Subject: Desk-top robot arm kit with wired hand control

Hello,

We sell science kits to schools and hobby shops. We need a small robot arm that pupils of twelve and over build themselves and then drive by hand. It has five motor-driven movements: turn at the base, shoulder, elbow, wrist and gripper. We plan on 60,000 a year.

The arm must lift 100 g at full stretch and reach at least 280 mm from the shoulder. In front of its base it should go from straight up to stretched out level, and pick things up to 40 mm across off the table. The base should turn through at least 240 degrees and the wrist through 100. A quarter turn of any arm joint may take up to 9 seconds. When a lever is let go, the arm must stay where it is. Pupils will hold joints and drive them against the table, and nothing may break.

It stands loose on a school desk, in a dry room, on no more than 260 x 180 mm. It must not tip with its load stretched out in any direction it can turn. Ready to run, without the hand control, it should weigh under 1.3 kg. It runs on batteries from any shop, and a set should give five hours of one motor running.

Our hand control is already in production. It needs +3 V and -3 V about a common return, and switches either one onto each of five motor lines and a line for a work light. Its flat cable ends in an eight-pole JST XH plug with 2.5 mm pitch.

Pupils have a screwdriver, pliers and cutters. They don't solder.

Our maker moulds plastics and rubber, stamps, bends, turns and die-casts metal, and buys motors, electronics, springs, foam and fasteners from the usual suppliers.

Regards,
Product manager, school kits

## Design

**What the shoulder has to lift**

The shoulder decides the drive, so I start there. I choose 93 mm from shoulder to elbow, 115 mm to the wrist and 115 mm to the closed fingertips: 323 mm in all. I estimate 30 g for the upper arm, 110 g for a forearm with two drives in it, and 65 g for the gripper. Stretched level, the payload asks 0.1 x 9.81 x 0.323 = 0.32 N m. The gripper adds 0.16, the forearm 0.14 and the upper arm 0.01, about 0.63 N m together. The elbow needs about 0.37 and the wrist 0.14.

Motors in the base with cords to the joints would take much of that 0.14 N m away, but every cord would have to cross the joints before it. I keep each motor at its joint and size the drive for it.

**One drive, used five times**

The hand control puts 3 V of either sign on a line, so plain brushed motors suit it. A 130-size motor gives 0.74 mN m at 9,700 rpm and 0.56 A. Spur gears alone could let the arm sink when the lever is released, and might need a brake. A single-start worm holds by itself: its lead is 1.57 mm on a 5 mm pitch diameter, a 5.7 degree slope, against a friction angle of about 11 degrees for dry acetal. The price is efficiency, about 0.31.

Behind the worm's 32-tooth wheel come three 32/10 stages, 1,049 to 1. The four arm joints add a 46/10 stage, which makes 4,823 to 1. With 0.96 for each greased spur stage and 0.86 for the output journal, the motor gives 0.00074 x 4,823 x 0.31 x 0.96^4 x 0.86 = 0.81 N m. One 32/10 stage fewer would leave about 0.26 N m, which can't lift the arm. Speed is 9,700 x 6 / 4,823 = 12 degrees a second.

A pupil who blocks a joint would load the teeth with all that the motor has. So the last small wheel drives the output gear through four sprung pawls in ten notches. I expect them to slip at 0.23 N m, and between 0.18 and 0.31 as friction varies. At the joint the weakest clutch gives 0.18 x 4.6 x 0.96 x 0.86 = 0.68 N m, and the usual one 0.87. The clutch, not the motor, therefore sets the rating.

The gears and worms are moulded acetal, and all but the joint gears sit on 2 mm steel shafts. Spur teeth, output journals and pivots are greased; worm and clutch stay dry, because both depend on their friction.

**A gearbox that is also the joint**

Four special housings would need four pairs of moulds. I make one ABS box, 60.5 x 42 x 29 mm, split at the motor's axis so that motor and gears drop in from one side. Each half carries a 6 mm pivot boss. The joint gear lies in a recess in one face and drives the hub over it by two pins. The same pair serves base, shoulder, elbow and wrist, 240,000 pairs a year. Each box takes four trapped nuts. Six of the sixteen hold nothing, which I accept for having one box.

Two ribbed links make the upper arm. The near one is driven at the shoulder, and the far one only pivots. The elbow box is turned end for end and belongs to the forearm, where two rails clamp it to the wrist box with eight M2.6 screws.

**Keeping weight back from the wrist**

A gearbox on the wrist axis would sit 50 mm further out. At about 45 g that costs 0.02 N m at the shoulder, nearly half of what I have spare. So the wrist box stays 65 mm from the elbow, and a crank with two parallel 50 mm links tilts the gripper. Lugs on the crank stop it at 62 degrees down and 58 up.

In the gripper the output gear turns one toothed crank, which turns the other. Each finger hangs on a crank and a pair of links of the same 25 mm length, so the pads stay parallel. Simple pivoting jaws need fewer pieces, but would tend to squeeze a 40 mm object out. Closed, the pads press with 0.15 / (2 x 0.025) = 3 N. Holding 100 g between two pads with a friction of 0.5 takes 1 N.

**A base that doesn't tip**

Stretched sideways with its load, the arm moves the common centre of gravity about 52 mm off the centreline. The drum is only 50 mm in radius, so I add feet that reach 80 mm to each side. The cells are the ballast. Four D cells weigh 560 g and lie behind the drum. With four AA cells the centre would move out to about 85 mm, and the arm would fall. Two rows of two also give the +3 V, the -3 V and the common tap.

The base gearbox lies gear face up in the windows of three equal plates, which keep it from turning. One small mould thus builds 24 mm of height. A retainer holds the box down, and the turntable slides on its 100 mm rim. At that radius the stretched arm pulls on the centre screw with 0.63 / 0.05 = 13 N, and a blocked shoulder with up to 24 N.

**Making it, wiring it**

At this volume every plastic piece is injection moulded, ABS for the structure. That asks for even walls, mostly 1.6 to 2 mm, and 0.6 degrees of draft on most faces, so long pivots taper and most of their bores taper with them. The cell contacts are stamped from 0.3 mm spring steel and nickel-plated. The finger pads are die-cut foam. Motors, shafts, 64 screws, nuts, connectors, LED and clips are bought.

A passive board under a cover joins the cells to the hand control's socket, whose mouth stands 1.2 mm out of the cover. Five motors on one rail draw 2.8 A, and 3.5 A with all clutches slipping, while the connectors are rated 3 A. Each rail needs a resettable fuse on the board, which isn't in the model yet; fuse and connectors have still to be matched. The arm's leads hang in loose loops through clips. The battery and base motor leads lie coiled under the cover, long enough to lay the lid beside the box when the cells are changed.

**Order of building**

The gearboxes come first, then plates, base drive, contacts, retainer and turntable. The shoulder box goes on its mount and the mount on the turntable. The forearm is built between its rails and hung between the upper-arm links. The gripper closes over the wrist cheeks and the carrier, and then joins the forearm. Cells, lid, board, cover, plugs and clips come last. Worms, the arm joints' output shafts and all soldering are done before packing.

**Check against the brief**

- 100 g at full stretch: 0.68 N m against 0.63. Not shown: that is 8% to spare on estimated masses, and pawls 0.03 mm short of lift would leave about 0.58. Without grease I expect about 0.65, so this must be tested. Before release the arm has to be weighed and the clutch stiffened to match.
- Reach: met, 323 mm. Upright to level in front: met, the shoulder turns 90 degrees forward from upright.
- Picking off the table: met. With the upper arm 27 degrees forward and the gripper pointing straight down, the fully open fingertips touch the table.
- Opening: met, 45 mm. Base: met, 270 degrees, though at the very ends a level arm has no clearance over the screw columns of the battery lid. Wrist: met, 120 degrees.
- Quarter turn: met on fresh cells, 7.5 s at the motor's rated speed. It slows as they run down, and below 8,040 rpm misses the 9 s. The cell voltage at which that happens has to be worked out.
- Holding still: met on paper by worm and clutch. The stretched arm puts 0.63 / 4.6 = 0.14 N m on a clutch that slips at 0.18 or more.
- Blocked joints: to be tested. An error of 0.03 mm in the pawls' lift moves the slip torque by an estimated 15%, so the mould has to be trimmed against a torque gauge. At 0.31 N m the output gear's teeth carry 0.31 / 0.0035 = 89 N, and their strength is still to be calculated.
- Footprint: met, 228 x 160 mm. Mass: about 1.11 kg, met by estimate.
- Tipping: about 11 mm inside the support line at the worst angle, with cells fitted. To be tested.
- Five hours: to be tested. If a D cell yields 6 Ah at this current, 6 / 0.56 gives over 10 hours.
- Hand control: met for the plug and the number of lines; the order of its poles must be asked of the buyer. The work light is a bare LED: it lights on one polarity only, and its current on fresh cells is to be tested. A series resistor and a second LED, turned round, must be added to the model.
- Hand tools: to be tested. Pupils push five shafts into tight seats, and the gripper's output gear onto its shaft.

Two weak spots stay. Nothing but the marks in the box keeps a cell from going in backwards, and the loose leads can catch on things. The leads need a sleeve or closer clips, which the model lacks.

The first can hurt someone: a worn cell turned round in line with a fresh one is charged while a lever is held, and can leak or burst. Before release the battery box must be changed so that a cell put in backwards makes no contact. That need is missed. Slotted ribs in front of the present contacts wouldn't meet it: cells differ by up to 2 mm in length and the contacts spring out after them, while the plus pole stands out only 1.5 mm. A spring would reach a flat end through the slot.

Each cell needs a bay of its own, with a fixed plus contact set back between ribs that only the pole can pass, and a spring at the minus end. I still have to work out the contacts that join the two cells of a row, the travel of the springs, how much longer the box and its lid become, and the tipping sum with the cells moved. The model doesn't have this change yet: it still shows the box with nothing but the marks.

design.py (build123d, millimetres) builds the pieces and their assembly, and ends with product, the parts list, where each made piece names the folder of its shop programs. Its other words: bodies: what moves as one, the first standing still; joins: how the copies of a body hold; joints: a tree, each at 0 in the pose drawn; flexible: thin and springy; stops: copies that meet at the end of a range; loops: pins that close a linkage; couples: gears, screws, belts and cables; cables: drawn only; order: each copy with the way it comes from, and how far; show: about six seconds of the product at work; yearly: how many are made in a year; spec: the ratings, loads, sizes and flows of such a product; drives: what moves each axis; tools: tool points with their payload. Part 1 of 3:

FILE: design.py
"""Wired five-motor robot arm kit: base, shoulder, elbow, wrist and gripper, each on a worm-and-spur gearbox with a slip clutch."""
import math
from functools import cache

from build123d import *


YAW, LEAN, PITCH, TILT, JAW = -3, 25, 0, -62, 55
BASE_SWING, SHOULDER_SWING, ELBOW_SWING, WRIST_DOWN, WRIST_UP = 135, 90, 150, -62, 58

# Axes
SHOULDER_X, SHOULDER_Z = 4, 68
UPPER_ARM, CRANK_REACH, WRIST_LINK = 93, 65, 50

# Mouldings, screws and fits
DRAFT, LEAD_IN = 0.6, 0.3
WALL, THIN = 1.8, 1.6
SCREW, SMALL_SCREW, PIVOT_SCREW = 2.6, 2.3, 3
SHORT_SCREW = 8
PILOT, SMALL_PILOT, PIVOT_PILOT = 2.1, 1.8, 2.4
CLEAR, HEAD_ROOM, SEAT_BOSS, SCREW_BOSS = 2.9, 5.4, 8.4, 5.6
WASHER_HEAD, WASHER = 7, (7, 0.5)
NUT_FLATS, NUT_THICK = 5, 2
PLAY, PUSH_FIT = 0.2, 0.05

# Gear train; heights are measured from the gearbox's gear face
MODULE, WHEEL_TEETH, PINION_TEETH, PINION_SHIFT, BACKLASH = 0.5, 32, 10, 0.4, 0.04
JOINT_MODULE, JOINT_TEETH = 0.7, 46
PINION_ADDENDUM, PINION_DEDENDUM, WHEEL_ADDENDUM, JOINT_ADDENDUM = 0.95, 1.35, 1.1, 1.05  # modules; long teeth keep the contact ratio over 1.1 with all play taken up
SHAFT_D, SHAFT_SEAT, GEAR_BORE, LONG_SHAFT, SHORT_SHAFT, SHAFT_Z, FIRST_SHAFT_Z = 2, 1.97, 2.1, 20, 16, 6.3, 6.9
GEAR_FACE, CLUTCH_FACE, GREY_PINION, BROWN_PINION, GEAR_GAP, GEAR_HUB, HUB_RISE, END_PLAY = 2, 4.3, 4.7, 2.5, 0.4, 4.2, 0.2, 0.1
DIMPLE_D, DIMPLE_R, DIMPLE_DEPTH = 2.4, 5, 0.4  # in the faces of the brown and grey wheels; one takes the gate's vestige
GATE_POCKET, CLUTCH_GATE, OUTPUT_GATE = 1.4, (4.4, 0), (2.1, 0)  # the clutch and output gears have a pocket as deep for theirs
SHAFT_SPACING, WORM_SPACING, OUTPUT_SPACING, OUTPUT_ANGLE = 10.7, 10.5, 19.87, 187.5
WORM_D, WORM_ROOT, WORM_THREAD, WORM_START, WORM_LENGTH, WORM_VENT = 5.9, 3.75, 0.66, 4.5, 8.8, 1
OUTPUT_TIP, JOURNAL_D, CLUTCH_WEB, CUP_D, CUP_WALL = 0.2, 9.1, 1, 6.7, 0.85
CLUTCH_R, CLUTCH_ARM, CLUTCH_BAR, RING_R, PAWL_R, NOTCH_R = 6.05, (1.35, 0.85), 2.4, 6.1, 6.42, 6.48  # an arm's thickness at root and tip
CLUTCH_NOTCHES, NOTCH_HALVES, PAWL_ANGLES, PAWL_ROUND = 10, (12, 10), (66, 69, 71.5, 84.5), 0.4  # degrees; a pawl's foot, crest, and the two ends of its long ramp
DRIVE_PIN, DRIVE_R, DRIVE_RISE = 3.6, 9, 3.3
MOTOR_D, MOTOR_FLAT, MOTOR_L, MOTOR_SHAFT, MOTOR_NOSE, MOTOR_TAIL = 20, 15, 25, 12.5, (6, 1.6), (10, 2)  # 130 size
TAG_OFFSET, TAG_Z, TAG_TOP = 3.5, -22.8, 9.2

# Joint gearbox, about its pivot
BOX_R, BOX_REAR_CENTRE, BOX_HALF, BOX_SEAM, BOX_THICK = 31.5, -8.5, 21, 20, 29
BOX_MID = BOX_THICK / 2
BAY_END, BAY_HALF, BAY_FLOOR = 29, 12, 8
CORNER_BLEND, FACE_BLEND = 1.5, 0.6
LID_GROOVE_X, LID_GROOVE_YS, LID_GROOVE_W = (-26.5, -15), (1.2, 10.8), 2.6
MOTOR_X, MOTOR_Y = 2, 4.5
RECESS_D, RECESS_DEPTH, PIVOT_D, PIVOT_RISE = 37.6, 6, 6, 6.5
BOX_SCREWS, BOX_SCREW_SEAT, POST_FOOT = [(-17, -16), (16.5, -10), (-3, 13.3)], 10.4, 12.2
FRONT_HOLES, REAR_HOLES = [(-22.5, -16), (-22.5, 16)], [(13, -17), (13, 17)]
NUT_XS, NUT_WALL_TOP, NOTCH, CHEEK_PILOT = (-11, 4.5), BOX_MID + 2.5, (-14.5, 8), 6.6
WIRE_SLOT = (23.3, 27, -2.5, 11.5)

# Base
DRUM_D, DISC_H, BOX_FRONT, BOX_BACK, BOX_WIDTH, BOX_H, BOX_CORNER = 100, 5, 32, 175, 80, 34, 15
FOOT_REACH, FOOT_ROOT, FOOT_TIP, FOOT_TIP_H, FOOT_GROOVE = 80, 19.5, 16, 3, 3
POSTS, POST_D = [(-35, 0), (21, -32), (21, 32)], 5.6
PLATE_Z, PLATE_PITCH, PLATE_H, PLATES, PLATE_TAB = 9, 8, 4, 3, 8
POST_TOP = PLATE_Z + PLATES * PLATE_PITCH + 0.3
BASE_GEAR_FACE = 36
COLUMNS, COLUMN_D, REAR_SCREW = [(63, -41), (63, 41)], 15, (170.4, 0)
CELL_D, CELL_L, CELL_X, CELL_Y, CELL_Z = 34.2, 61.5, 41, 17.4, 19.2  # IEC R20 (D), largest size
CRADLE_XS = (56, 88, 118, 150)
POLE_MARK, POLE_STROKE, POLE_INSET, POLE_RISE = 7, 1.4, 7.5, 0.25
STRIP, CONTACT_W, CONTACT_H, CONTACT_REACH, CONTACT_EYE = 0.3, 20, 29.5, 2.5, (2, 27.3)
TONGUE_W, TONGUE_ROOT, TONGUE_GAP, TONGUE_R, TONGUE_UP, TONGUE_BACK, TONGUE_TIP = 7, 3, 1, 1.5, 8.5, 45, 2.5
TONGUE_PRELOAD = 14  # degrees that the longest cells press the tongue back; the shortest, 2 mm less each, still get 1 N
RETAINER_TOP, RETAINER_DECK, RETAINER_BORE = 40, 38.4, 35
TABLE_TOP, TABLE_RIM, TABLE_WELL, TABLE_TAB = 44, 44.6, 31, (52.8, 10, 36)
MOUNT_D, MOUNT_TOP, MOUNT_SCREW, EAR_D, EAR_SEAT = 55, 47, 24.5, 9.5, 46.7
LID_TOP, LID_FRONT, LID_ARC, LID_SEAT = 44.5, 41.4, 50.7, 36
HOOD_END, COVER_HALF, COVER_TOP, COVER_BACK, COVER_SCREW, COVER_FLANGE = 66, 20.5, 56, 153.5, (62.5, 0), 0.9
TOWERS, TOWER_D, TOWER_TOP, COVER_RIB_XS = [(134, -13.5), (134, 13.5)], 17, 62, (97, 103.5, 110)
COVER_BEVEL, COVER_RIM, TICK_Y, TICK_W, TICK_H = 1.5, 1.5, (4.5, 8.5), 0.9, 0.7
CABLE_NOTCH = (23, 8.4)  # its width, and its height over the board's underside
CLIP_BASE, CLIP_ARM, CLIP_H, CLIP_T, LID_CLIP, FOREARM_CLIP = (11, 14), 7.5, 7.5, 1.5, (80, 29.5), (-60, -10.5)
TRAY_X, TRAY_Z = (99, 149), 36.6

# Base board, in the base's coordinates
BOARD_X, BOARD_HALF, BOARD_Z, BOARD_T, BOARD_CORNER = (101, 150.5), 18.3, 44, 1.6, 2
BOARD_SCREWS, BOARD_HOLE, PIN_HOLE = [(104.5, 0), (145.5, -15), (145.5, 15)], 2.8, 1
PIN_PITCH, PIN, SOCKET_PITCH = 2.54, 0.64, 2.5  # 0.1 inch headers; JST XH sockets
HEADERS = [(110 + 4 * k, 0) for k in range(5)]  # M1, M2, M3, M4, lamp
BASE_HEADER, BATTERY_SOCKET = (134, -13.7), (134, 13)
CABLE_SOCKET = (145.5, 0)  # its mouth stands out of the cover, so that fingers hold the plug by its body
BATTERY_POLES, CABLE_POLES, PLUG_L, CONTACT_GRIP = 3, 8, 14, 0.06
COIL_AT, BATTERY_COIL_R, MOTOR_COIL_R = (82.5, 0), 14, 9  # service loops under the cover

# Upper-arm link and wrist crank; heights from the hub's rim
HUB_GAP, HUB_D, HUB_H, HUB_CROWN, WELL_D, WELL_FLOOR, HUB_TUBE = 0.3, 37, 11.4, 14.6, 11.4, 5.9, 9.4
LINK_RIBS, LINK_RIB, LINK_UNDER, LINK_WEB, RIB_START = (-9.3, -3.1, 3.1, 9.3), 2.4, 5, (7.2, 8.9), 8.5
CRANK_D, CRANK_CROWN, CRANK_H = 36, 16, 14.5
STOP_D, STOP_W, STOP_H = 40.5, 4.5, 3  # over the crank's two stop lugs, their width and their height

# Forearm and wrist
RAIL_END, RAIL_HALF, RAIL_T, RAIL_H, RAIL_DROP, RAIL_RIBS = 14.5, 8.5, 2, 4, 2.5, (-7.6, -3.6, 3.6, 7.6)
CHEEK_BACK, CHEEK_KNEE, CHEEK_HALF, CHEEK_T, CHEEK_RIM, CHEEK_NOSE = 34, 26, 22.7, 2, 4, 13
NEAR_ARC, FAR_ARC, LEDGE_ARC = 42, 39, 37  # diameters about the crank's axis
WRIST_DRUM, DRUM_SEAM_Y, DRUM_END_Y, STEP_R, TRUNNION = 25, -2, 9, 15, 8.4
CARRIER_Y, CARRIER_D, CARRIER_POST, POST_SPAN = -22, 30, (-25, -22), (-8, 9)
CARRIER_PIN = 2.9  # length of the upright's end pins
PIN_R, PIN_BOSS, PIN_D, LINK_Y, LINK_T = 10, 8, 5, -31, 4

# Gripper, about the wrist axis: it points to -x, and z is its up
CRANK_PIVOT, LINK_PIVOT, JAW_LINK, JAW_OPENING = (-42, 12.5), (-59, 6), 25, 45
SECTOR_MODULE, SECTOR_TEETH, GRIP_SHAFT_Z = 1.25, 20, -6.7
LOBE_D, BODY_BACK, BODY_NEAR, DECK, BELLY = 22, -20, -15, 13.5, -3.4
BARREL_Y, BARREL_R, BARREL_BACK, BARREL_MOTOR_X, NOSE_R, NOSE_X = 24, 11.8, 6.5, -22.5, 8, -31
COLLAR_R, COLLAR_GROOVES, FIN_R, FIN_XS = 13.2, (1.3, -1.4), 13, [-6.8 - 2.6 * k for k in range(7)]
OUTLET_D, OUTLET_END, EAR_SCREW = 8, 41, (-7.5, 39.4)
BELLY_SCREWS, BELLY_SEAT = [(-54, 0), (-25, -10.6), (-24, 2.5)], -1.6
DOWELS, DOWEL_D, DOWEL_H = [(-33, -4), (-44, 26.2)], 3.6, 4
COVER_POSTS, COVER_POST_TOP, SHIELD_PEG = [(-54, 0), (-25, -10.6), (-25, 10.6)], 23, 3
FINGER_Z, FINGER_T, LINK_Z, JAW_T = 11.8, 3, 15, 3
EYE_D, SLEEVE_D, JAW_BAR, CONE_D, CONE_CROWN, CONE_TOP, CONE_SEAT = 8.2, 5.4, 5.2, 21.5, 13, 23, 21.3
JAW_STOP_R, JAW_STOP_ARC, JAW_STOP_TOP, JAW_STOP_WEB = (6.4, 8.6), 30, 17.2, 1.2  # a lug on the deck and a web in the right crank's hollow
JAW_START, JAW_END, JAW_H, PAD_FACE, PAD_T, PAD_CORNER = 5, 31, 10, 7.5, 2, 0.5
JAW_RIB_XS, PIVOT_BOSS, PIVOT_COLLAR = [6.5 + 3.3 * k for k in range(7)], 6.1, 7.4
SHIELD_BACK, SHIELD_FRONT, SHIELD_TOP, SHIELD_T, SHIELD_CROWN = (-20.5, 15.5), (-64, 8.5), 27.4, 2, (-28, 330)
NOSE_FRONT, LAMP_X, LAMP_Z, LAMP_L, LAMP_PEG = -62.2, -65, 9.5, 5, (-60, 0)
POD_X, POD_MOUTH, POD_Z = (-45.7, -35.7), -34, (2.5, 11.6)
WIRE = 1.2

# Worked out
LEAD = math.pi * MODULE
OUTPUT_AT = (OUTPUT_SPACING * math.cos(math.radians(OUTPUT_ANGLE)), OUTPUT_SPACING * math.sin(math.radians(OUTPUT_ANGLE)))
FIRST_AT = (OUTPUT_AT[0] + math.sqrt(SHAFT_SPACING**2 - (MOTOR_Y - WORM_SPACING - OUTPUT_AT[1]) ** 2), MOTOR_Y - WORM_SPACING)
GRIP_FIRST_AT = (CRANK_PIVOT[0] + math.sqrt(SHAFT_SPACING**2 - (BARREL_Y - WORM_SPACING - CRANK_PIVOT[1]) ** 2), BARREL_Y - WORM_SPACING)
BROWN_Z = BOX_SEAM - GEAR_FACE / 2
UPPER_Z = BROWN_Z - GEAR_GAP - GEAR_FACE
LOWER_Z = UPPER_Z - GEAR_GAP - GEAR_FACE
FIRST_BOSS_TOP = LOWER_Z - GREY_PINION - END_PLAY
BLUE_Z = FIRST_BOSS_TOP + PLAY
CUP_FLOOR = UPPER_Z - GREY_PINION - END_PLAY
JOURNAL_TOP = RECESS_DEPTH + THIN + END_PLAY
SPIDER_TOP = BLUE_Z + CLUTCH_FACE - CLUTCH_WEB - END_PLAY
SPIDER_HUB_TOP = CUP_FLOOR - CLUTCH_WEB - END_PLAY
SHORT_SHAFT_Z = BOX_SEAM - SHAFT_Z - SHORT_SHAFT
JAW_SHUT = math.degrees(math.asin((PAD_FACE - LINK_PIVOT[1]) / JAW_LINK))
JAW_OPEN = math.degrees(math.asin((PAD_FACE + JAW_OPENING / 2 - LINK_PIVOT[1]) / JAW_LINK))
FINGER_HEEL = (LINK_PIVOT[0] - CRANK_PIVOT[0], CRANK_PIVOT[1] - LINK_PIVOT[1])
FINGER_MID = FINGER_Z + FINGER_T / 2
MOUNT_SCREWS = [(sx * MOUNT_SCREW, sy * MOUNT_SCREW) for sx in (-1, 1) for sy in (-1, 1)]
CHEEK_SCREWS = [(WRIST_LINK + x, y) for x, y in FRONT_HOLES]
RAIL_SCREW_XS = [-x for x in NUT_XS] + [x - CRANK_REACH for x in NUT_XS]
CONTACT_XS = (CELL_X - CONTACT_REACH - STRIP, CELL_X + 2 * CELL_L + CONTACT_REACH + STRIP)
ORIGIN, SIDES, CUT = (0, 0), (-1, 1), Mode.SUBTRACT


# Sketches
def polar(r, degrees, centre=ORIGIN):
    return (centre[0] + r * math.cos(math.radians(degrees)), centre[1] + r * math.sin(math.radians(degrees)))


def disc(d, *centres):
    with BuildSketch() as sketch:
        with Locations(*(centres or [ORIGIN])):
            Circle(d / 2)
    return sketch.sketch


def bar(x0, x1, y0, y1, r=0):
    with BuildSketch() as sketch:
        with Locations(((x0 + x1) / 2, (y0 + y1) / 2)):
            if r:
                RectangleRounded(abs(x1 - x0), abs(y1 - y0), r)
            else:
                Rectangle(abs(x1 - x0), abs(y1 - y0))
    return sketch.sketch


def outline(*corners, r=0):
    """A closed outline. A corner given as (mid, end) is reached by an arc through mid."""
    with BuildSketch() as sketch:
        with BuildLine():
            here = corners[0]
            for step in (*corners[1:], corners[0]):
                if isinstance(step[0], tuple):
                    ThreePointArc(here, *step)
                    here = step[1]
                elif math.dist(here, step) > 1e-6:
                    Line(here, step)
                    here = step
        make_face()
        if r:
            fillet(sketch.vertices(), r)
    face = sketch.sketch.face()
    return Sketch([face if face.normal_at().Z > 0 else -face])


def strap(a, b, width):
    """A straight band from a to b."""
    way = math.degrees(math.atan2(b[1] - a[1], b[0] - a[0]))
    return outline(polar(width / 2, way - 90, a), polar(width / 2, way - 90, b), polar(width / 2, way + 90, b), polar(width / 2, way + 90, a))


def union(sketches):
    first, *rest = sketches
    return first + rest if rest else first


def blended(sketch, r, corners):
    """The sketch with its corners at these points rounded."""
    face = sketch.face()
    return Sketch([face.fillet_2d(r, [face.vertices().sort_by_distance((*p, 0))[0] for p in corners])])


def teeth(module, count, shift=0, addendum=1, backlash=BACKLASH, only=None, dedendum=1.25):
    """Involute teeth of 20 degrees with full-round roots, the first on +x; only: the teeth that a sector has."""
    pitch_r, pressure, pitch = module * count / 2, math.radians(20), 360 / count
    base_r, tip_r, root_r = pitch_r * math.cos(pressure), pitch_r + module * (addendum + shift), pitch_r - module * (dedendum - shift)
    thick = module * (math.pi / 2 + 2 * shift * math.tan(pressure)) - backlash

    def roll(r):
        return math.acos(min(base_r / r, 1))

    def half(r):
        return math.degrees(thick / 2 / pitch_r + math.tan(pressure) - pressure - math.tan(roll(r)) + roll(r))

    def gap_bottom(r):
        """How deep an arc reaches that leaves both flanks of a gap at radius r."""
        gap = math.radians(pitch / 2 - half(r))
        return r * math.cos(gap) - r * math.sin(gap) * (1 - math.sin(gap + roll(r))) / math.cos(gap + roll(r))

    foot_r = min((root_r + module * k / 100 for k in range(100)), key=lambda r: abs(gap_bottom(r) - root_r))
    mid_r = (foot_r + tip_r) / 2
    angles = [pitch * k for k in (only or range(count))]
    corners = [polar(foot_r, angles[0] - half(foot_r))]
    for a, following in zip(angles, [*angles[1:], angles[0] + 360]):
        corners += [(polar(mid_r, a - half(mid_r)), polar(tip_r, a - half(tip_r))), polar(tip_r, a + half(tip_r)), (polar(mid_r, a + half(mid_r)), polar(foot_r, a + half(foot_r)))]
        middle, foot = polar(root_r, (a + following) / 2), polar(foot_r, following - half(foot_r))
        corners += [(middle, foot)] if following - a < 2 * pitch else [polar(root_r, a + pitch / 2), (middle, polar(root_r, following - pitch / 2)), foot]
    return outline(*corners)


def pinion(module, backlash=BACKLASH, addendum=PINION_ADDENDUM):
    return teeth(module, PINION_TEETH, PINION_SHIFT, addendum, backlash, dedendum=PINION_DEDENDUM)


# Features of the part that is being built
def pull(sketch, z0, z1, draft=DRAFT, mode=Mode.ADD):
    """Extrudes a sketch from height z0 to z1. It narrows by the draft on its way."""
    way, blocks = Vector(0, 0, z1 - z0), []
    for face in sketch.faces():
        block = Solid.extrude(Pos(0, 0, z0) * face, way)
        walls = [f for f in block.faces() if abs(f.normal_at().Z) < 0.5]
        blocks.append(block.draft(walls, Plane((0, 0, z0), z_dir=way.normalized()), draft) if draft else block)
    add(blocks, mode=mode)


def pocket(sketch, z0, z1, draft=DRAFT):
    pull(sketch, z0, z1, draft, CUT)


def spin(profile, *places, arc=360, mode=Mode.ADD):
    """Revolves an (r, z) profile about z, at each place."""
    solid = Solid.revolve(Plane.XZ * profile.face(), arc, Axis.Z)
    add([(p if isinstance(p, Location) else Pos(*p)) * solid for p in places or [ORIGIN]], mode=mode)


def post(d, z0, z1, *places, lead=0, draft=DRAFT):
    """A round boss, d across at its foot z0, with a lead-in at its tip."""
    way, r = math.copysign(1, z1 - z0), d / 2 - abs(z1 - z0) * math.tan(math.radians(draft))
    spin(outline((0, z0), (d / 2, z0), (r, z1 - way * lead), (r - lead, z1), (0, z1)), *places)


def bore(d, z0, z1, *places, lead=0, draft=0):
    """A hole, d across at its mouth z0, with a lead-in there."""
    way, r = math.copysign(1, z1 - z0), d / 2 - abs(z1 - z0) * math.tan(math.radians(draft))
    spin(outline((0, z0), (d / 2 + lead, z0), (d / 2, z0 + way * lead), (r, z1), (0, z1)), *places, mode=CUT)


def pilot(d, z0, z1, *places):
    """A cored hole for a tapping screw, d across at half its depth."""
    bore(d + abs(z1 - z0) * math.tan(math.radians(DRAFT)), z0, z1, *places, lead=0.2, draft=DRAFT)


def along_y(profile, y0, y1, mode=Mode.ADD):
    """Extrudes an (x, z) profile along y."""
    extrude(Pos(0, y0, 0) * (Plane.XZ * profile), amount=abs(y1 - y0), dir=(0, y1 - y0, 0), mode=mode)


def along_x(profile, x0, x1, mode=Mode.ADD):
    """Extrudes a (y, z) profile along x."""
    extrude(Pos(x0, 0, 0) * (Plane.YZ * profile), amount=abs(x1 - x0), dir=(x1 - x0, 0, 0), mode=mode)


def notch(centre, width, z0, z1, draft=2):
    """The profile of a slot that is open at z0, width across at its end z1."""
    wide = width / 2 + abs(z1 - z0) * math.tan(math.radians(draft))
    return outline((centre - wide, z0), (centre + wide, z0), (centre + width / 2, z1), (centre - width / 2, z1))


# Joint gearbox
def gearbox_plan(inset=0):
    d = 2 * (BOX_R - inset)
    return disc(d) & disc(d, (BOX_REAR_CENTRE, 0)) & bar(-d, d, inset - BOX_HALF, BOX_HALF - inset)


def gearbox_outside():
    plan = gearbox_plan()
    return blended(plan, CORNER_BLEND, [(corner.X, corner.Y) for corner in plan.vertices()])


def bay_plan(inset=0):
    return bar(10, BAY_END - inset, MOTOR_Y - BAY_HALF + inset, MOTOR_Y + BAY_HALF - inset, 2.5 - inset)


def motor_seats():
    along_x(disc(MOTOR_NOSE[0] + 0.1, (MOTOR_Y, BOX_SEAM)), MOTOR_X - 2, MOTOR_X + 1, CUT)
    along_x(disc(MOTOR_TAIL[0] + 0.1, (MOTOR_Y, BOX_SEAM)), BAY_END - 3, BAY_END + 1, CUT)


def nut_screw_holes():
    for side in SIDES:
        along_y(disc(CLEAR, *[(x, BOX_MID) for x in NUT_XS]), side * (BOX_HALF + 1), side * (BOX_HALF - 2), CUT)


@cache
def make_gearbox_housing():
    deck, motor_bed, inner = RECESS_DEPTH + THIN, BOX_SEAM - MOTOR_FLAT / 2, BOX_HALF - THIN
    with BuildPart() as housing:
        pull(gearbox_outside(), BOX_SEAM, 0)
        fillet(housing.edges().group_by(Axis.Z)[0], FACE_BLEND)
        pull(bay_plan(), BOX_SEAM, BAY_FLOOR)
        pocket(gearbox_plan(THIN), BOX_SEAM, THIN)
        pocket(bay_plan(THIN), BOX_SEAM, BAY_FLOOR + THIN)
        # Raised floor over the joint gear, collar for the output gear, bosses
        pull((disc(RECESS_D + 2 * THIN) + bar(-16, 16, -BOX_HALF, BOX_HALF)) & gearbox_plan(0.8), THIN, deck)
        post(JOURNAL_D + 2 * WALL + 0.4, THIN, deck, OUTPUT_AT)
        pull(disc(5.4, *FRONT_HOLES) & gearbox_plan(0.8), THIN, CHEEK_PILOT + 1.3)
        pull(disc(5.4, *REAR_HOLES) & gearbox_plan(0.8), THIN, 7.5)
        pull(disc(7.8, *BOX_SCREWS) & gearbox_plan(0.8), THIN, POST_FOOT + 0.7)
        post(5, deck, FIRST_BOSS_TOP, FIRST_AT)
        # Motor cradle
        for x, y0, y1, top in ((MOTOR_X - 0.8, -inner - 0.5, inner + 0.5, motor_bed), (MOTOR_X + 5.6, -inner - 0.5, inner + 0.5, motor_bed),
                               (MOTOR_X - 0.8, MOTOR_Y - 6.5, MOTOR_Y + 5, BOX_SEAM)):
            pull(bar(x - 0.75, x + 0.75, y0, y1), deck, top)
        pull(bar(19.4, 21.9, MOTOR_Y - 7, MOTOR_Y + 3), THIN, motor_bed)
        motor_seats()
        # Four nuts stand on edge behind a notch in each side wall
        for side in SIDES:
            pull(union([bar(x - 4.7, x + 4.7, side * (inner - 3.3), side * (inner + 0.8)) for x in NUT_XS]), deck, NUT_WALL_TOP)
            slots = [(x, side * (inner - NUT_THICK - 0.15), side * (inner + 0.05)) for x in NUT_XS]
            pocket(union([bar(x - NUT_FLATS / 2 - 0.1, x + NUT_FLATS / 2 + 0.1, a, b) for x, a, b in slots]), BOX_MID, BOX_MID - 2.1, 0)
            pocket(union([bar(x - NUT_FLATS / 2 - 0.15, x + NUT_FLATS / 2 + 0.15, a - side * 0.05, b) for x, a, b in slots]), NUT_WALL_TOP, BOX_MID)
            pocket(union([bar(x - 1.4, x + 1.4, a, b) for x, a, b in slots]), BOX_MID - 2.1, deck)
            pocket(union([bar(x - 1.6, x + 1.6, side * (inner - 3.6), a + side * 0.5) for x, a, _ in slots]), NUT_WALL_TOP, BOX_MID - 1.6)  # room for the screws' tips
            along_y(notch(sum(NOTCH) / 2, NOTCH[1] - NOTCH[0], BOX_SEAM, BOX_MID), side * (inner - 0.5), side * (BOX_HALF + 1), CUT)
        nut_screw_holes()
        # Gear face
        bore(RECESS_D, 0, RECESS_DEPTH, lead=LEAD_IN, draft=DRAFT)
        post(PIVOT_D, RECESS_DEPTH, -PIVOT_RISE, lead=LEAD_IN)
        pilot(PILOT, -PIVOT_RISE, RECESS_DEPTH - 1)
        bore(JOURNAL_D + PLAY + 0.15, 0, RECESS_DEPTH, OUTPUT_AT, draft=DRAFT)
        bore(JOURNAL_D + PLAY, deck, RECESS_DEPTH, OUTPUT_AT, lead=0.15)
        bore(HEAD_ROOM, 0, BOX_SCREW_SEAT, *BOX_SCREWS, draft=DRAFT)
        bore(CLEAR, BOX_SCREW_SEAT, POST_FOOT, *BOX_SCREWS)
        bore(4.9, POST_FOOT + 0.7, POST_FOOT, *BOX_SCREWS, lead=LEAD_IN)
        bore(5.5, NUT_WALL_TOP, POST_FOOT + 0.7, BOX_SCREWS[0])
        pilot(PILOT, 0, CHEEK_PILOT, *FRONT_HOLES)
        pilot(PILOT, 0, 6, *REAR_HOLES)
        bore(SHAFT_SEAT, FIRST_BOSS_TOP, FIRST_SHAFT_Z, FIRST_AT, lead=LEAD_IN)
        pocket(bar(*WIRE_SLOT), BAY_FLOOR + THIN, BAY_FLOOR, 0)
    return housing.part


@cache
def make_gearbox_lid():
    ceiling, inner = BOX_SEAM + MOTOR_FLAT / 2, BOX_HALF - THIN
    with BuildPart() as lid:
        pull(gearbox_outside() + bay_plan(), BOX_SEAM, BOX_THICK)
        fillet(lid.edges().group_by(Axis.Z)[-1], FACE_BLEND)
        pocket(gearbox_plan(THIN) + bay_plan(THIN), BOX_SEAM, ceiling)
        # Tongues fill the housing's notches and keep the nuts down
        for side in SIDES:
            pull(bar(NOTCH[0] + 0.05, NOTCH[1] - 0.05, side * (inner + 0.05), side * BOX_HALF), BOX_SEAM, BOX_MID)
            pull(union([bar(x - 0.8, x + 0.8, side * (inner - NUT_THICK), side * (inner + 0.8)) for x in NUT_XS]), ceiling, BOX_MID + 3)
        nut_screw_holes()
        post(5, ceiling, POST_FOOT, *BOX_SCREWS, lead=LEAD_IN)
        pull(strap(BOX_SCREWS[1], polar(3.4, -22, BOX_SCREWS[1]), 3), ceiling, BOX_SEAM + 0.5)
        pull(strap(BOX_SCREWS[0], FRONT_HOLES[0], 3.6), ceiling, BOX_THICK - CHEEK_PILOT - 1.1)
        pilot(PILOT, POST_FOOT, ceiling - 1, *BOX_SCREWS)
        pull(disc(5.4, *FRONT_HOLES) & gearbox_plan(0.8), ceiling, BOX_THICK - CHEEK_PILOT - 1.2)
        pull(disc(4.8, *REAR_HOLES) & gearbox_plan(0.8), ceiling, ceiling - 5)
        pilot(PILOT, BOX_THICK, BOX_THICK - CHEEK_PILOT, *FRONT_HOLES)
        pilot(PILOT, BOX_THICK, BOX_THICK - 5, *REAR_HOLES)
        # Shaft seats and the motor's saddle
        post(5, ceiling, BROWN_Z + GEAR_FACE + HUB_RISE + 0.2, FIRST_AT)
        post(4.1, ceiling, BROWN_Z - END_PLAY, OUTPUT_AT)
        bore(SHAFT_D + 0.15, BROWN_Z + GEAR_FACE + HUB_RISE + 0.2, FIRST_SHAFT_Z + LONG_SHAFT + 0.3, FIRST_AT, lead=LEAD_IN, draft=DRAFT)
        bore(GEAR_BORE, BROWN_Z - END_PLAY, SHAFT_Z + LONG_SHAFT + 0.4, OUTPUT_AT, lead=0.2)
        pull(bar(MOTOR_X - 1.55, MOTOR_X - 0.05, MOTOR_Y - 6.5, MOTOR_Y + 5), ceiling, BOX_SEAM)
        motor_seats()
        pocket(union([bar(11, 22, MOTOR_Y + side * 4 - 0.8, MOTOR_Y + side * 4 + 0.8) for side in SIDES]), BOX_THICK, ceiling, 0)
        pocket(union([bar(*LID_GROOVE_X, y - LID_GROOVE_W / 2, y + LID_GROOVE_W / 2, 0.8) for y in LID_GROOVE_YS]), BOX_THICK, BOX_THICK - 0.5, 0)
        post(PIVOT_D, BOX_THICK, BOX_THICK + PIVOT_RISE, lead=LEAD_IN)
        pilot(PILOT, BOX_THICK + PIVOT_RISE, BOX_THICK - 0.6)
    return lid.part


def compound_gear(addendum, pinion_face, dimples):
    with BuildPart() as gear:
        pull(teeth(MODULE, WHEEL_TEETH, addendum=addendum), 0, GEAR_FACE, 0)
        pull(pinion(MODULE), 0, -pinion_face, 0)
        post(GEAR_HUB, GEAR_FACE, GEAR_FACE + HUB_RISE, draft=0)
        bore(DIMPLE_D, GEAR_FACE, GEAR_FACE - DIMPLE_DEPTH, *[polar(DIMPLE_R, 360 / dimples * k) for k in range(dimples)])
        bore(GEAR_BORE, -pinion_face, GEAR_FACE + HUB_RISE, lead=0.15)
    return gear.part


@cache
def make_brown_gear():
    return compound_gear(1, BROWN_PINION, 3)


@cache
def make_grey_gear():
    return compound_gear(WHEEL_ADDENDUM, GREY_PINION, 5)


def notched_ring():
    pitch, (mouth, floor) = 360 / CLUTCH_NOTCHES, NOTCH_HALVES
    notches = [pitch * k for k in range(CLUTCH_NOTCHES)]
    ring = [polar(RING_R, notches[0] - mouth)]
    for a in notches:
        ring += [polar(NOTCH_R, a - floor), (polar(NOTCH_R, a), polar(NOTCH_R, a + floor)), polar(RING_R, a + mouth), (polar(RING_R, a + pitch / 2), polar(RING_R, a + pitch - mouth))]
    return blended(outline(*ring), PAWL_ROUND, [polar(RING_R, a + side * mouth) for a in notches for side in SIDES])


@cache
def make_clutch_gear():
    skirt, web, floor = JOURNAL_TOP + PLAY - BLUE_Z, CLUTCH_FACE - CLUTCH_WEB, CUP_FLOOR - BLUE_Z
    with BuildPart() as gear:
        pull(teeth(MODULE, WHEEL_TEETH, addendum=WHEEL_ADDENDUM), 0, CLUTCH_FACE, 0)
        post(14.7, 0, skirt, draft=0)
        pocket(notched_ring(), skirt, web, 0)
        bore(2 * CLUTCH_R, skirt, web, lead=0.5)  # leads the pawls in
        # The pinion of the grey gear above stands in a cup
        post(CUP_D + 2 * CUP_WALL, web, floor - CLUTCH_WEB, lead=LEAD_IN)
        bore(CUP_D, CLUTCH_FACE, floor, lead=0.2, draft=DRAFT)
        bore(GEAR_BORE, floor - CLUTCH_WEB, floor, lead=0.15)
        bore(GATE_POCKET, CLUTCH_FACE, CLUTCH_FACE - DIMPLE_DEPTH, CLUTCH_GATE)
    return gear.part


def pawl_bow():
    """Two tapering spring arms, each with a pawl: a short steep face toward the root, a long shallow ramp toward the tip."""
    (root, tip), (foot, crest, lip, end) = CLUTCH_ARM, PAWL_ANGLES
    pawl = [(CLUTCH_R, foot), (PAWL_R, crest), (PAWL_R, lip), (CLUTCH_R, end), (CLUTCH_R - tip, end)]
    left, right = [polar(r, a) for r, a in pawl], [polar(r, -a) for r, a in reversed(pawl)]
    bow = outline(*left, (polar(CLUTCH_R - root, 0), right[0]), *right[1:], (polar(CLUTCH_R, 0), left[0]))
    return blended(bow, PAWL_ROUND, left[:3] + right[2:])


@cache
def make_output_gear():
    """Slip clutch: four pawls lift out of the clutch gear's notches when the joint is blocked. Either way round, two are pulled by their steep faces,
    which draws their arms inward, and two are pushed on their ramps, which are too shallow to wedge"""
    inner, journal, bow = CLUTCH_R - CLUTCH_ARM[0], JOURNAL_TOP - PLAY, pawl_bow()
    spider = disc(5) + bar(-inner - 0.5, inner + 0.5, -CLUTCH_BAR / 2, CLUTCH_BAR / 2) + bow + Rot(0, 0, 180) * bow
    spider = blended(spider, 0.6, [(x * inner, y * CLUTCH_BAR / 2) for x in SIDES for y in SIDES])
    with BuildPart() as gear:
        pull(pinion(JOINT_MODULE, 0.06), OUTPUT_TIP, RECESS_DEPTH, 0)
        post(JOURNAL_D, RECESS_DEPTH, journal, draft=0)
        pull(spider & disc(JOURNAL_D), journal, JOURNAL_TOP, 0)
        pull(spider, JOURNAL_TOP, SPIDER_TOP, 0)
        spin(outline((0, SPIDER_HUB_TOP), (CUP_D / 2 + CUP_WALL - PLAY, SPIDER_HUB_TOP), (CUP_D / 2 + CUP_WALL + END_PLAY, SPIDER_HUB_TOP + LEAD_IN),
                     (CUP_D / 2 + CUP_WALL + 0.15, SPIDER_TOP), (0, SPIDER_TOP)), mode=CUT)
        bore(SHAFT_D - PUSH_FIT, SPIDER_HUB_TOP, SHAFT_Z, lead=0.2)  # the shaft is pressed in up to this shoulder; its other end runs in the case
        pilot(SMALL_PILOT - 0.1, OUTPUT_TIP, SHAFT_Z)
        bore(GATE_POCKET, OUTPUT_TIP, OUTPUT_TIP + DIMPLE_DEPTH, OUTPUT_GATE)
    return gear.part


@cache
def make_joint_gear():
    face, back = OUTPUT_TIP, RECESS_DEPTH - PLAY
    with BuildPart() as gear:
        pull(teeth(JOINT_MODULE, JOINT_TEETH, addendum=JOINT_ADDENDUM, backlash=0.08), face, back, 0)
        pocket(disc(26.4) - disc(HUB_TUBE), back, face + 2)
        post(HUB_TUBE, face, -HUB_GAP + END_PLAY, draft=0)
        post(DRIVE_PIN, face, -DRIVE_RISE, (DRIVE_R, 0), (-DRIVE_R, 0), lead=LEAD_IN)
        bore(PIVOT_D + PLAY, back, -HUB_GAP, lead=LEAD_IN, draft=DRAFT)  # tapers with its pivot
    return gear.part


@cache
def make_worm():
    flank, pitch_r = math.tan(math.radians(20)), WORM_SPACING - MODULE * WHEEL_TEETH / 2
    half = lambda r: (LEAD - WORM_THREAD) / 2 + (r - pitch_r) * flank
    root, top = WORM_ROOT / 2, WORM_D / 2 + 0.1
    section = Plane.XZ * outline((root, -half(root)), (top, -half(top)), (top, half(top)), (root, half(root)))
    groove = Solid.sweep(section.face(), Wire([Edge.make_helix(LEAD, LEAD, pitch_r)]), is_frenet=True)
    with BuildPart() as worm:
        add(Rot(0, 0, 45) * Solid.make_cylinder(WORM_D / 2, WORM_LENGTH))
        for turn in range(-1, math.ceil(WORM_LENGTH / LEAD) + 1):
            add(Pos(0, 0, turn * LEAD) * groove, mode=CUT)
        bore(SHAFT_D - PUSH_FIT, 0, MOTOR_SHAFT - WORM_START, lead=0.2)  # pressed on until the shaft's end meets the floor
        bore(WORM_VENT, 0, WORM_LENGTH)
    return worm.part


# Base
def box_plan(inset=0, front=BOX_FRONT):
    half = BOX_WIDTH / 2 - inset
    return bar(-BOX_BACK, BOX_BACK - inset, -half, half, BOX_CORNER - inset) & bar(front + inset, 2 * BOX_BACK, -BOX_WIDTH, BOX_WIDTH)


def base_gearbox_plan(inset):
    """The base gearbox seen from above: it lies gear face up, with its motor toward -y."""
    return Rot(0, 0, -90) * Rot(180, 0, 0) * (gearbox_plan(inset) + bay_plan(inset))


def spokes(angles, r0, r1, width):
    return union([strap(polar(r0, a), polar(r1, a), width) for a in angles])


@cache
def make_base():
    wall, seat = 2.3, BASE_GEAR_FACE - BOX_THICK
    front, back = CONTACT_XS
    with BuildPart() as base:
        # Drum floor with two grooved feet
        for side in SIDES:
            root = DRUM_D / 2 - 2.5
            pull(outline((-FOOT_ROOT / 2, side * root), (FOOT_ROOT / 2, side * root), (FOOT_TIP / 2, side * FOOT_REACH), (-FOOT_TIP / 2, side * FOOT_REACH), r=1.5), 0, DISC_H)
            along_x(outline((side * DRUM_D / 2, DISC_H), (side * (FOOT_REACH + 1), FOOT_TIP_H), (side * (FOOT_REACH + 1), DISC_H + 1), (side * DRUM_D / 2, DISC_H + 1)), -FOOT_ROOT, FOOT_ROOT, CUT)
            pocket(union([bar(x - 1, x + 1, side * root, side * (FOOT_REACH + 1)) for x in (-FOOT_GROOVE, FOOT_GROOVE)]), DISC_H, THIN)
        pull(disc(DRUM_D) & bar(-DRUM_D, BOX_FRONT + 1, -DRUM_D, DRUM_D), 0, DISC_H)
        pocket((disc(DRUM_D - 2 * WALL) & bar(-DRUM_D, BOX_FRONT + 0.5, -DRUM_D, DRUM_D)) - spokes((60, 90, 135, 225, 270, 300), 20, DRUM_D / 2, 1.4), DISC_H, WALL)
        pull(disc(42) - disc(39), WALL, seat)  # seat of the base gearbox
        bore(18, WALL, 0)
        post(SEAT_BOSS + 0.4, WALL, PLATE_Z, *POSTS)
        post(POST_D + 0.2, PLATE_Z, POST_TOP, *POSTS, lead=LEAD_IN)
        # Battery box
        pull(box_plan(), 0, BOX_H)
        post(COLUMN_D, 0, BOX_H, *COLUMNS)
        pocket(box_plan(wall - 0.2), BOX_H, WALL)
        along_x(notch(0, PLATE_TAB + 0.4, BOX_H, PLATE_Z - 0.5, DRAFT), BOX_FRONT - 1, BOX_FRONT + 3, CUT)
        for x, y in COLUMNS:
            outside = bar(x - COLUMN_D, x + COLUMN_D, math.copysign(BOX_WIDTH / 2 + 0.2, y), 2 * y)
            pocket(disc(COLUMN_D - 2 * WALL - 0.4, (x, y)) & outside, 0, BOX_H - 11)
            pocket((disc(COLUMN_D - 2 * WALL - 0.6, (x, y)) & outside) - disc(SCREW_BOSS, (x, y)), BOX_H, BOX_H - 9.4)
        post(SCREW_BOSS + 0.4, WALL, BOX_H, REAR_SCREW)
        pull(bar(REAR_SCREW[0], BOX_BACK - 1.2, -1.2, 1.2), WALL, BOX_H - 1)
        pilot(PILOT, POST_TOP, POST_TOP - 9.5, *POSTS)
        pilot(PILOT, BOX_H, BOX_H - 9.5, *COLUMNS, REAR_SCREW)
        bore(3.2, 0, POST_TOP - 11, *POSTS, draft=DRAFT)
        bore(3.2, 0, BOX_H - 11, REAR_SCREW, draft=DRAFT)
        # Cradles for four D cells, and ribs that the contacts slide between
        half = BOX_WIDTH / 2 - 1.2
        cradle = bar(-half, half, WALL - 0.2, WALL + 3.2) - disc(CELL_D + 0.1, (-CELL_Y, CELL_Z), (CELL_Y, CELL_Z))
        for x in CRADLE_XS:
            along_x(cradle, x - 0.7, x + 0.7)
        # Raised plus and minus under the ends of each cell
        minus = bar(-POLE_STROKE / 2, POLE_STROKE / 2, -POLE_MARK / 2, POLE_MARK / 2)
        plus, reach = minus + Rot(0, 0, 90) * minus, CELL_L / 2 - POLE_INSET
        pull(union([Pos(CELL_X + (k + 0.5) * CELL_L - side * pole * reach, side * CELL_Y) * mark for side in SIDES for k in range(2) for pole, mark in zip(SIDES, (minus, plus))]), WALL, WALL + POLE_RISE, 0)
        edge = CELL_Y + CONTACT_W / 2
        for side in SIDES:
            backing = [side * (CELL_Y + d) for d in (-6, 6)]
            pull(union([bar(BOX_FRONT + 1.2, front, y - 0.7, y + 0.7) for y in backing]), WALL, 16)
            pull(bar(back, BOX_BACK - 1.2, backing[0] - 0.7, backing[0] + 0.7) + bar(back, BOX_BACK - 1.4, backing[1] - 0.7, backing[1] + 0.7), WALL, 16)
            for y, way in ((side * edge, side), (side * (edge - CONTACT_W), -side)):
                pull(bar(BOX_FRONT + 1.2, front + 1.9, y + way * 0.1, y + way * 1.5) + bar(front + STRIP + 0.15, front + 1.9, y - way * 1.8, y + way * 1.5), WALL, 16)
            y = side * edge
            pull(bar(back - 1.9, BOX_BACK - 1.9, y + side * 0.1, y + side * 1.5) + bar(back - 1.9, back - STRIP - 0.15, y - side * 1.8, y + side * 1.5), WALL, 16)
    return base.part


@cache
def make_drum_plate():
    flat = BOX_FRONT - 0.4
    with BuildPart() as plate:
        pull(disc(DRUM_D) & bar(-DRUM_D, flat, -DRUM_D, DRUM_D), 0, PLATE_H)
        pull(bar(flat - 1, flat + 4, -PLATE_TAB / 2, PLATE_TAB / 2), 0, PLATE_H)
        fillet(plate.edges().group_by(Axis.Z)[-1].filter_by(GeomType.CIRCLE), 0.6)
        web = (disc(DRUM_D - 2 * WALL) & bar(-DRUM_D, flat - WALL, -DRUM_D, DRUM_D)) - base_gearbox_plan(-WALL)
        pocket(web - spokes((85, 130, 180, 230, 275), 20, DRUM_D / 2, 1.4), PLATE_H, THIN)
        post(SEAT_BOSS + 0.6, THIN, PLATE_PITCH, *POSTS)
        pocket(base_gearbox_plan(-0.25), PLATE_H, 0)
        bore(POST_D + 0.5, 0, PLATE_PITCH, *POSTS, lead=LEAD_IN, draft=DRAFT)
    return plate.part


@cache
def make_retainer():
    under = RETAINER_DECK - THIN
    with BuildPart() as retainer:
        post(DRUM_D, RETAINER_TOP, BOX_H)
        bore(DRUM_D - 2 * WALL, BOX_H, under, draft=DRAFT)
        bore(DRUM_D - 2 * WALL - 1, RETAINER_TOP, RETAINER_DECK)
        along_x(notch(0, 56, BOX_H, under), BOX_FRONT, DRUM_D, CUT)  # clears the cells
        post(RETAINER_BORE + 7, under, BASE_GEAR_FACE)  # holds the gearbox down
        pull(spokes((90, 135, 225, 270), RETAINER_BORE / 2 + 2, DRUM_D / 2 - 1, 1.3), under, BASE_GEAR_FACE)
        post(SEAT_BOSS + 0.4, under, POST_TOP, *POSTS, lead=0.6)
        bore(RETAINER_BORE, RETAINER_DECK, BASE_GEAR_FACE, lead=LEAD_IN, draft=DRAFT)
        bore(HEAD_ROOM, RETAINER_DECK, POST_TOP + 2, *POSTS, draft=DRAFT)
        bore(CLEAR, POST_TOP + 2, POST_TOP, *POSTS)
    return retainer.part


@cache
def make_turntable():
    under, foot = TABLE_TOP - WALL, BASE_GEAR_FACE + HUB_GAP
    floor = foot + WELL_FLOOR
    reach, width, tab_foot = TABLE_TAB
    with BuildPart() as table:
        post(DRUM_D, RETAINER_TOP, TABLE_RIM)
        bore(DRUM_D - 2 * THIN, TABLE_RIM, TABLE_TOP)
        bore(DRUM_D - 2 * WALL, RETAINER_TOP, under)
        pull(union([Rot(0, 0, 90 * k) * bar(MOUNT_D / 2 + 1.5, 45, -1, 1, 0.9) for k in range(4)]), TABLE_TOP, TABLE_TOP + 0.7, 0)
        # The tab meets the battery lid at each end of the swing
        along_y(outline((1 - DRUM_D / 2, RETAINER_TOP), (-0.4 - DRUM_D / 2, RETAINER_TOP), (-0.5 - DRUM_D / 2, tab_foot), (0.1 - reach, tab_foot), (-reach, RETAINER_TOP),
                        (0.1 - reach, TABLE_TOP - 1.5), (1.2 - reach, TABLE_TOP - 0.5), (1 - DRUM_D / 2, TABLE_TOP - 0.5)), -width / 2, width / 2)
        # Hub that runs in the retainer and on the gearbox's pivot
        post(RETAINER_BORE - 0.3, under, foot, lead=LEAD_IN)
        bore(TABLE_WELL, TABLE_TOP, floor, draft=DRAFT)
        pocket(disc(TABLE_WELL) - disc(HUB_TUBE) - disc(DRIVE_PIN + 2.8, (0, -DRIVE_R), (0, DRIVE_R)), foot, floor - THIN)
        bore(PIVOT_D + 0.1, foot, floor, lead=LEAD_IN)
        bore(DRIVE_PIN + 0.15, foot, floor - THIN, (0, -DRIVE_R), (0, DRIVE_R), lead=LEAD_IN)
        post(SCREW_BOSS, under, EAR_SEAT - SHORT_SCREW, *MOUNT_SCREWS)
        pilot(PILOT, TABLE_TOP, RETAINER_DECK, *MOUNT_SCREWS)
    return table.part


@cache
def make_shoulder_mount():
    with BuildPart() as mount:
        post(MOUNT_D, TABLE_TOP, MOUNT_TOP + 0.6)
        bore(MOUNT_D - 2 * WALL, MOUNT_TOP + 0.6, MOUNT_TOP)
        bore(MOUNT_D - 2 * WALL, TABLE_TOP, MOUNT_TOP - 2)
        pull(spokes((45, 135, 225, 315), MOUNT_D / 2 - 1, MOUNT_SCREW * math.sqrt(2), 4), TABLE_TOP, TABLE_TOP + 2.6, 0)
        post(EAR_D, TABLE_TOP, MOUNT_TOP + 0.4, *MOUNT_SCREWS, lead=0.5)
        bore(HEAD_ROOM, MOUNT_TOP + 0.4, EAR_SEAT, *MOUNT_SCREWS)
        bore(CLEAR, EAR_SEAT, TABLE_TOP, *MOUNT_SCREWS)
        bore(CLEAR, MOUNT_TOP, TABLE_TOP, *[(SHOULDER_X + x, 0) for x in NUT_XS])
        bore(HEAD_ROOM, MOUNT_TOP, TABLE_TOP)  # clears the turntable's screw
    return mount.part

def hood_section(inset, foot):
    half, top, bevel = COVER_HALF - inset, COVER_TOP - inset, COVER_BEVEL - 0.5 * inset
    return outline((-half, foot), (half, foot), (half - 0.2, top - bevel), (half - 0.2 - bevel, top), (bevel + 0.2 - half, top), (0.2 - half, top - bevel))


@cache
def make_battery_lid():
    under, opening, tab_seat = LID_TOP - WALL, COVER_HALF - THIN, COVER_TOP - THIN
    with BuildPart() as lid:
        pull(box_plan(front=LID_FRONT), BOX_H, LID_TOP)
        fillet(lid.edges().group_by(Axis.Z)[-1], 0.8)
        along_x(hood_section(0, LID_TOP), LID_FRONT, HOOD_END)
        bore(2 * LID_ARC + 0.5, COVER_TOP, BOX_H, draft=DRAFT)
        pull(box_plan(0, BOX_FRONT + 2.5) - disc(2 * LID_ARC) - bar(LID_FRONT + 1, 2 * BOX_BACK, -BOX_WIDTH, BOX_WIDTH) - bar(0, BOX_BACK, -28, 28), BOX_H, BOX_H + THIN, 0)
        pocket(box_plan(WALL, LID_FRONT) - disc(2 * (LID_ARC + WALL) + 0.2), BOX_H, under)
        along_x(notch(0, 55, BOX_H, TRAY_Z), LID_FRONT - 2, LID_ARC + 4, CUT)  # clears the cells
        # Hood over the wires, window, and a sunken tray for the board
        pocket(bar(0, HOOD_END + 1, -opening + 0.2, opening - 0.2) - disc(2 * (LID_ARC + WALL) + 0.4), under, tab_seat - 0.3, 1)
        pull(bar(HOOD_END, TRAY_X[1], -COVER_HALF, COVER_HALF), under, TRAY_Z)
        pocket(bar(HOOD_END - 1, COVER_BACK + 0.1, -opening, opening, 4) + bar(HOOD_END - 1, TRAY_X[0], -opening, opening), LID_TOP, TRAY_Z + THIN)
        pocket(bar(HOOD_END - 2, TRAY_X[0], 0.1 - opening, opening - 0.1), TRAY_Z + THIN, TRAY_Z, 0)
        post(SCREW_BOSS, TRAY_Z + THIN, BOARD_Z, *BOARD_SCREWS)
        pilot(PILOT, BOARD_Z, TRAY_Z, *BOARD_SCREWS)
        pull(disc(11.4, COVER_SCREW) & bar(0, HOOD_END, -9, 9), tab_seat, tab_seat - THIN, 0)
        post(SCREW_BOSS, tab_seat - THIN, tab_seat - 6, COVER_SCREW)
        pocket(disc(8.4, COVER_SCREW) + bar(COVER_SCREW[0], HOOD_END + 1, -4.2, 4.2), COVER_TOP, tab_seat, 0)
        post(5.4, tab_seat, COVER_TOP - COVER_FLANGE, COVER_SCREW, draft=0)  # locates the cover
        pilot(PILOT, COVER_TOP - COVER_FLANGE, tab_seat - 6, COVER_SCREW)
        # Screw cups
        pull(disc(COLUMN_D + 2, *COLUMNS) - box_plan(1), BOX_H, BOX_H + 6.5)
        pull(disc(COLUMN_D, *COLUMNS) & box_plan(0.8), under, BOX_H)
        post(COLUMN_D - 0.4, BOX_H + 6.5, LID_TOP + 2.5, *COLUMNS, lead=LEAD_IN)
        bore(COLUMN_D - 4.3, LID_TOP + 2.5, LID_TOP - 2, *COLUMNS, draft=DRAFT)
        pocket(disc(COLUMN_D - 3.2, *COLUMNS) - disc(SEAT_BOSS, *COLUMNS), BOX_H, BOX_H + 6.5)
        post(SEAT_BOSS, under, BOX_H, REAR_SCREW)
        bore(HEAD_ROOM, LID_TOP, LID_SEAT, *COLUMNS, REAR_SCREW, draft=DRAFT)
        bore(CLEAR, LID_SEAT, BOX_H, *COLUMNS, REAR_SCREW)
    return lid.part


@cache
def make_board_cover():
    start, ceiling, barb = HOOD_END + 0.1, COVER_TOP - THIN, LID_TOP - WALL - PLAY

    def plan(inset):
        return bar(0, COVER_BACK - inset, inset - COVER_HALF, COVER_HALF - inset, 5 - inset)

    with BuildPart() as cover:
        pull(plan(0), LID_TOP, COVER_TOP, 1)
        chamfer(cover.edges().group_by(Axis.Z)[-1], COVER_BEVEL)
        pull((plan(COVER_BEVEL + 0.4) - plan(COVER_BEVEL + 0.4 + COVER_RIM)) & bar(TOWERS[0][0], COVER_BACK, -COVER_HALF, COVER_HALF), COVER_TOP, COVER_TOP + COVER_RIM, 0)
        post(TOWER_D, LID_TOP, TOWER_TOP, *TOWERS, lead=0.6)
        for side in SIDES:
            pull(union([bar(x - 1.6, x + 1.6, side * (COVER_HALF - 4.5), side * (COVER_HALF + 2.8), 1.4) for x in COVER_RIB_XS]), LID_TOP, COVER_TOP + 2.5)
            pull(union([bar(x - TICK_W / 2, x + TICK_W / 2, side * TICK_Y[0], side * TICK_Y[1], 0.4) for x, _ in HEADERS]), COVER_TOP, COVER_TOP + TICK_H, 0)
        pocket(plan(THIN), LID_TOP, ceiling, 1)
        bore(TOWER_D - 2 * THIN, LID_TOP, TOWER_TOP - WALL, *TOWERS, draft=DRAFT)
        pocket(bar(-1, start, -2 * COVER_HALF, 2 * COVER_HALF), LID_TOP, COVER_TOP, 0)
        for x, y in TOWERS:
            pocket(disc(9.5, (x, y)) - disc(7.5, (x, y)) + (Pos(x, y) * Rot(0, 0, -45 * math.copysign(1, -y)) * bar(-4, 4, -0.6, 0.6)), TOWER_TOP, TOWER_TOP - 0.5, 0)
        pull(disc(8, COVER_SCREW) + bar(COVER_SCREW[0], start + 1, -4, 4), ceiling, COVER_TOP, 0)
        bore(5.7, ceiling, COVER_TOP - COVER_FLANGE, COVER_SCREW)
        bore(CLEAR, COVER_TOP, ceiling, COVER_SCREW)
        # Openings for the plugs and the flat cable's socket
        pocket(bar(HEADERS[0][0] - 1.7, HEADERS[-1][0] + 1.7, -PIN_PITCH - 0.4, PIN_PITCH + 0.4), COVER_TOP, ceiling, 0)
        along_x(notch(0, CABLE_NOTCH[0], LID_TOP, BOARD_Z + CABLE_NOTCH[1]), COVER_BACK - 3, COVER_BACK + 1, CUT)
        # Two hooks swing in under the lid's top
        hook = outline((COVER_BACK - 1.2, LID_TOP), (COVER_BACK, LID_TOP), (COVER_BACK, barb), (COVER_BACK + 0.7, barb), (COVER_BACK + 0.7, barb - 0.5),
                       (COVER_BACK - 0.4, barb - 2.2), (COVER_BACK - 1.1, barb - 2.2))
        for side in SIDES:
            along_y(hook, side * 12, side * 14.6)
    return cover.part


def tongue_runs():
    """The tongue's two straight runs. Its crest stands CONTACT_REACH off the plate."""
    up, outer = math.radians(TONGUE_UP), TONGUE_R + STRIP
    return (CONTACT_REACH - (TONGUE_R + outer) * (1 - math.cos(up))) / math.sin(up), TONGUE_TIP


def tongue_length():
    return sum(tongue_runs()) + math.radians(TONGUE_UP + TONGUE_BACK) * (TONGUE_R + STRIP / 2)


def contact(rows):
    """A plate with a spring tongue for each row of cells and a hole for its wire."""
    half, outer, end = max(rows) + CONTACT_W / 2, TONGUE_R + STRIP, TONGUE_ROOT + tongue_length()
    rise, tip = tongue_runs()
    first, up, down = (TONGUE_ROOT, outer), TONGUE_UP - 90, 90 + TONGUE_UP - TONGUE_BACK
    second = polar(TONGUE_R + outer, up, polar(rise, TONGUE_UP, first))
    turn = 90 + TONGUE_UP
    side = outline(polar(outer, -90, first), (polar(outer, (up - 90) / 2, first), polar(outer, up, first)), polar(TONGUE_R, turn, second),
                   (polar(TONGUE_R, (turn + down) / 2, second), polar(TONGUE_R, down, second)), polar(tip, down - 90, polar(TONGUE_R, down, second)),
                   polar(tip, down - 90, polar(outer, down, second)), polar(outer, down, second), (polar(outer, (turn + down) / 2, second), polar(outer, turn, second)),
                   polar(TONGUE_R, up, first), (polar(TONGUE_R, (up - 90) / 2, first), polar(TONGUE_R, -90, first)))
    with BuildPart() as plate:
        pull(bar(-half, half, 0, CONTACT_H), 0, STRIP, 0)
        for x in rows:
            pocket(bar(x - TONGUE_W / 2 - TONGUE_GAP, x + TONGUE_W / 2 + TONGUE_GAP, TONGUE_ROOT - TONGUE_GAP, end + TONGUE_GAP) - bar(x - TONGUE_W / 2, x + TONGUE_W / 2, 0, TONGUE_ROOT), 0, STRIP, 0)
            along_x(side, x - TONGUE_W / 2, x + TONGUE_W / 2)
        bore(CONTACT_EYE[0], 0, STRIP, (0, CONTACT_EYE[1]))
    return plate.part


@cache
def make_cell_contact():
    return contact([0])


@cache
def make_bridge_contact():
    return contact([-CELL_Y, CELL_Y])


def pin_row(centre, count, pitch):
    return [(centre[0], centre[1] + pitch * (k - (count - 1) / 2)) for k in range(count)]


@cache
def make_base_board():
    pins = [p for at in (*HEADERS, BASE_HEADER) for p in pin_row(at, 2, PIN_PITCH)]
    pins += pin_row(BATTERY_SOCKET, BATTERY_POLES, SOCKET_PITCH) + pin_row(CABLE_SOCKET, CABLE_POLES, SOCKET_PITCH)
    with BuildPart() as board:
        pull(bar(*BOARD_X, -BOARD_HALF, BOARD_HALF, BOARD_CORNER), 0, BOARD_T, 0)
        bore(BOARD_HOLE, 0, BOARD_T, *BOARD_SCREWS)
        bore(PIN_HOLE, 0, BOARD_T, *pins)
    return board.part


# Arm
def hub_inside(room, ends, sockets):
    """Hollows a hub, and gives it its screw well, its bearing on the pivot and the sockets for the joint gear's pins."""
    pillars = [Pos(*p) * Solid.make_cone(DRIVE_PIN / 2 + 1.3, DRIVE_PIN / 2 + 1.5, CRANK_H) for p in sockets]
    add([(Pos(*p) * Solid.revolve(Plane.XZ * room.face(), 360, Axis.Z)).cut(*pillars) for p in ends], mode=CUT)
    post(HUB_TUBE, WELL_FLOOR - 1, 0, *ends)
    bore(DRIVE_PIN + 0.2, 0, 6.5, *sockets, lead=LEAD_IN, draft=DRAFT)
    bore(WELL_D, CRANK_H + 0.5, WELL_FLOOR, *ends, draft=DRAFT)
    bore(PIVOT_D + 0.2, 0, WELL_FLOOR, *ends, lead=LEAD_IN, draft=DRAFT)
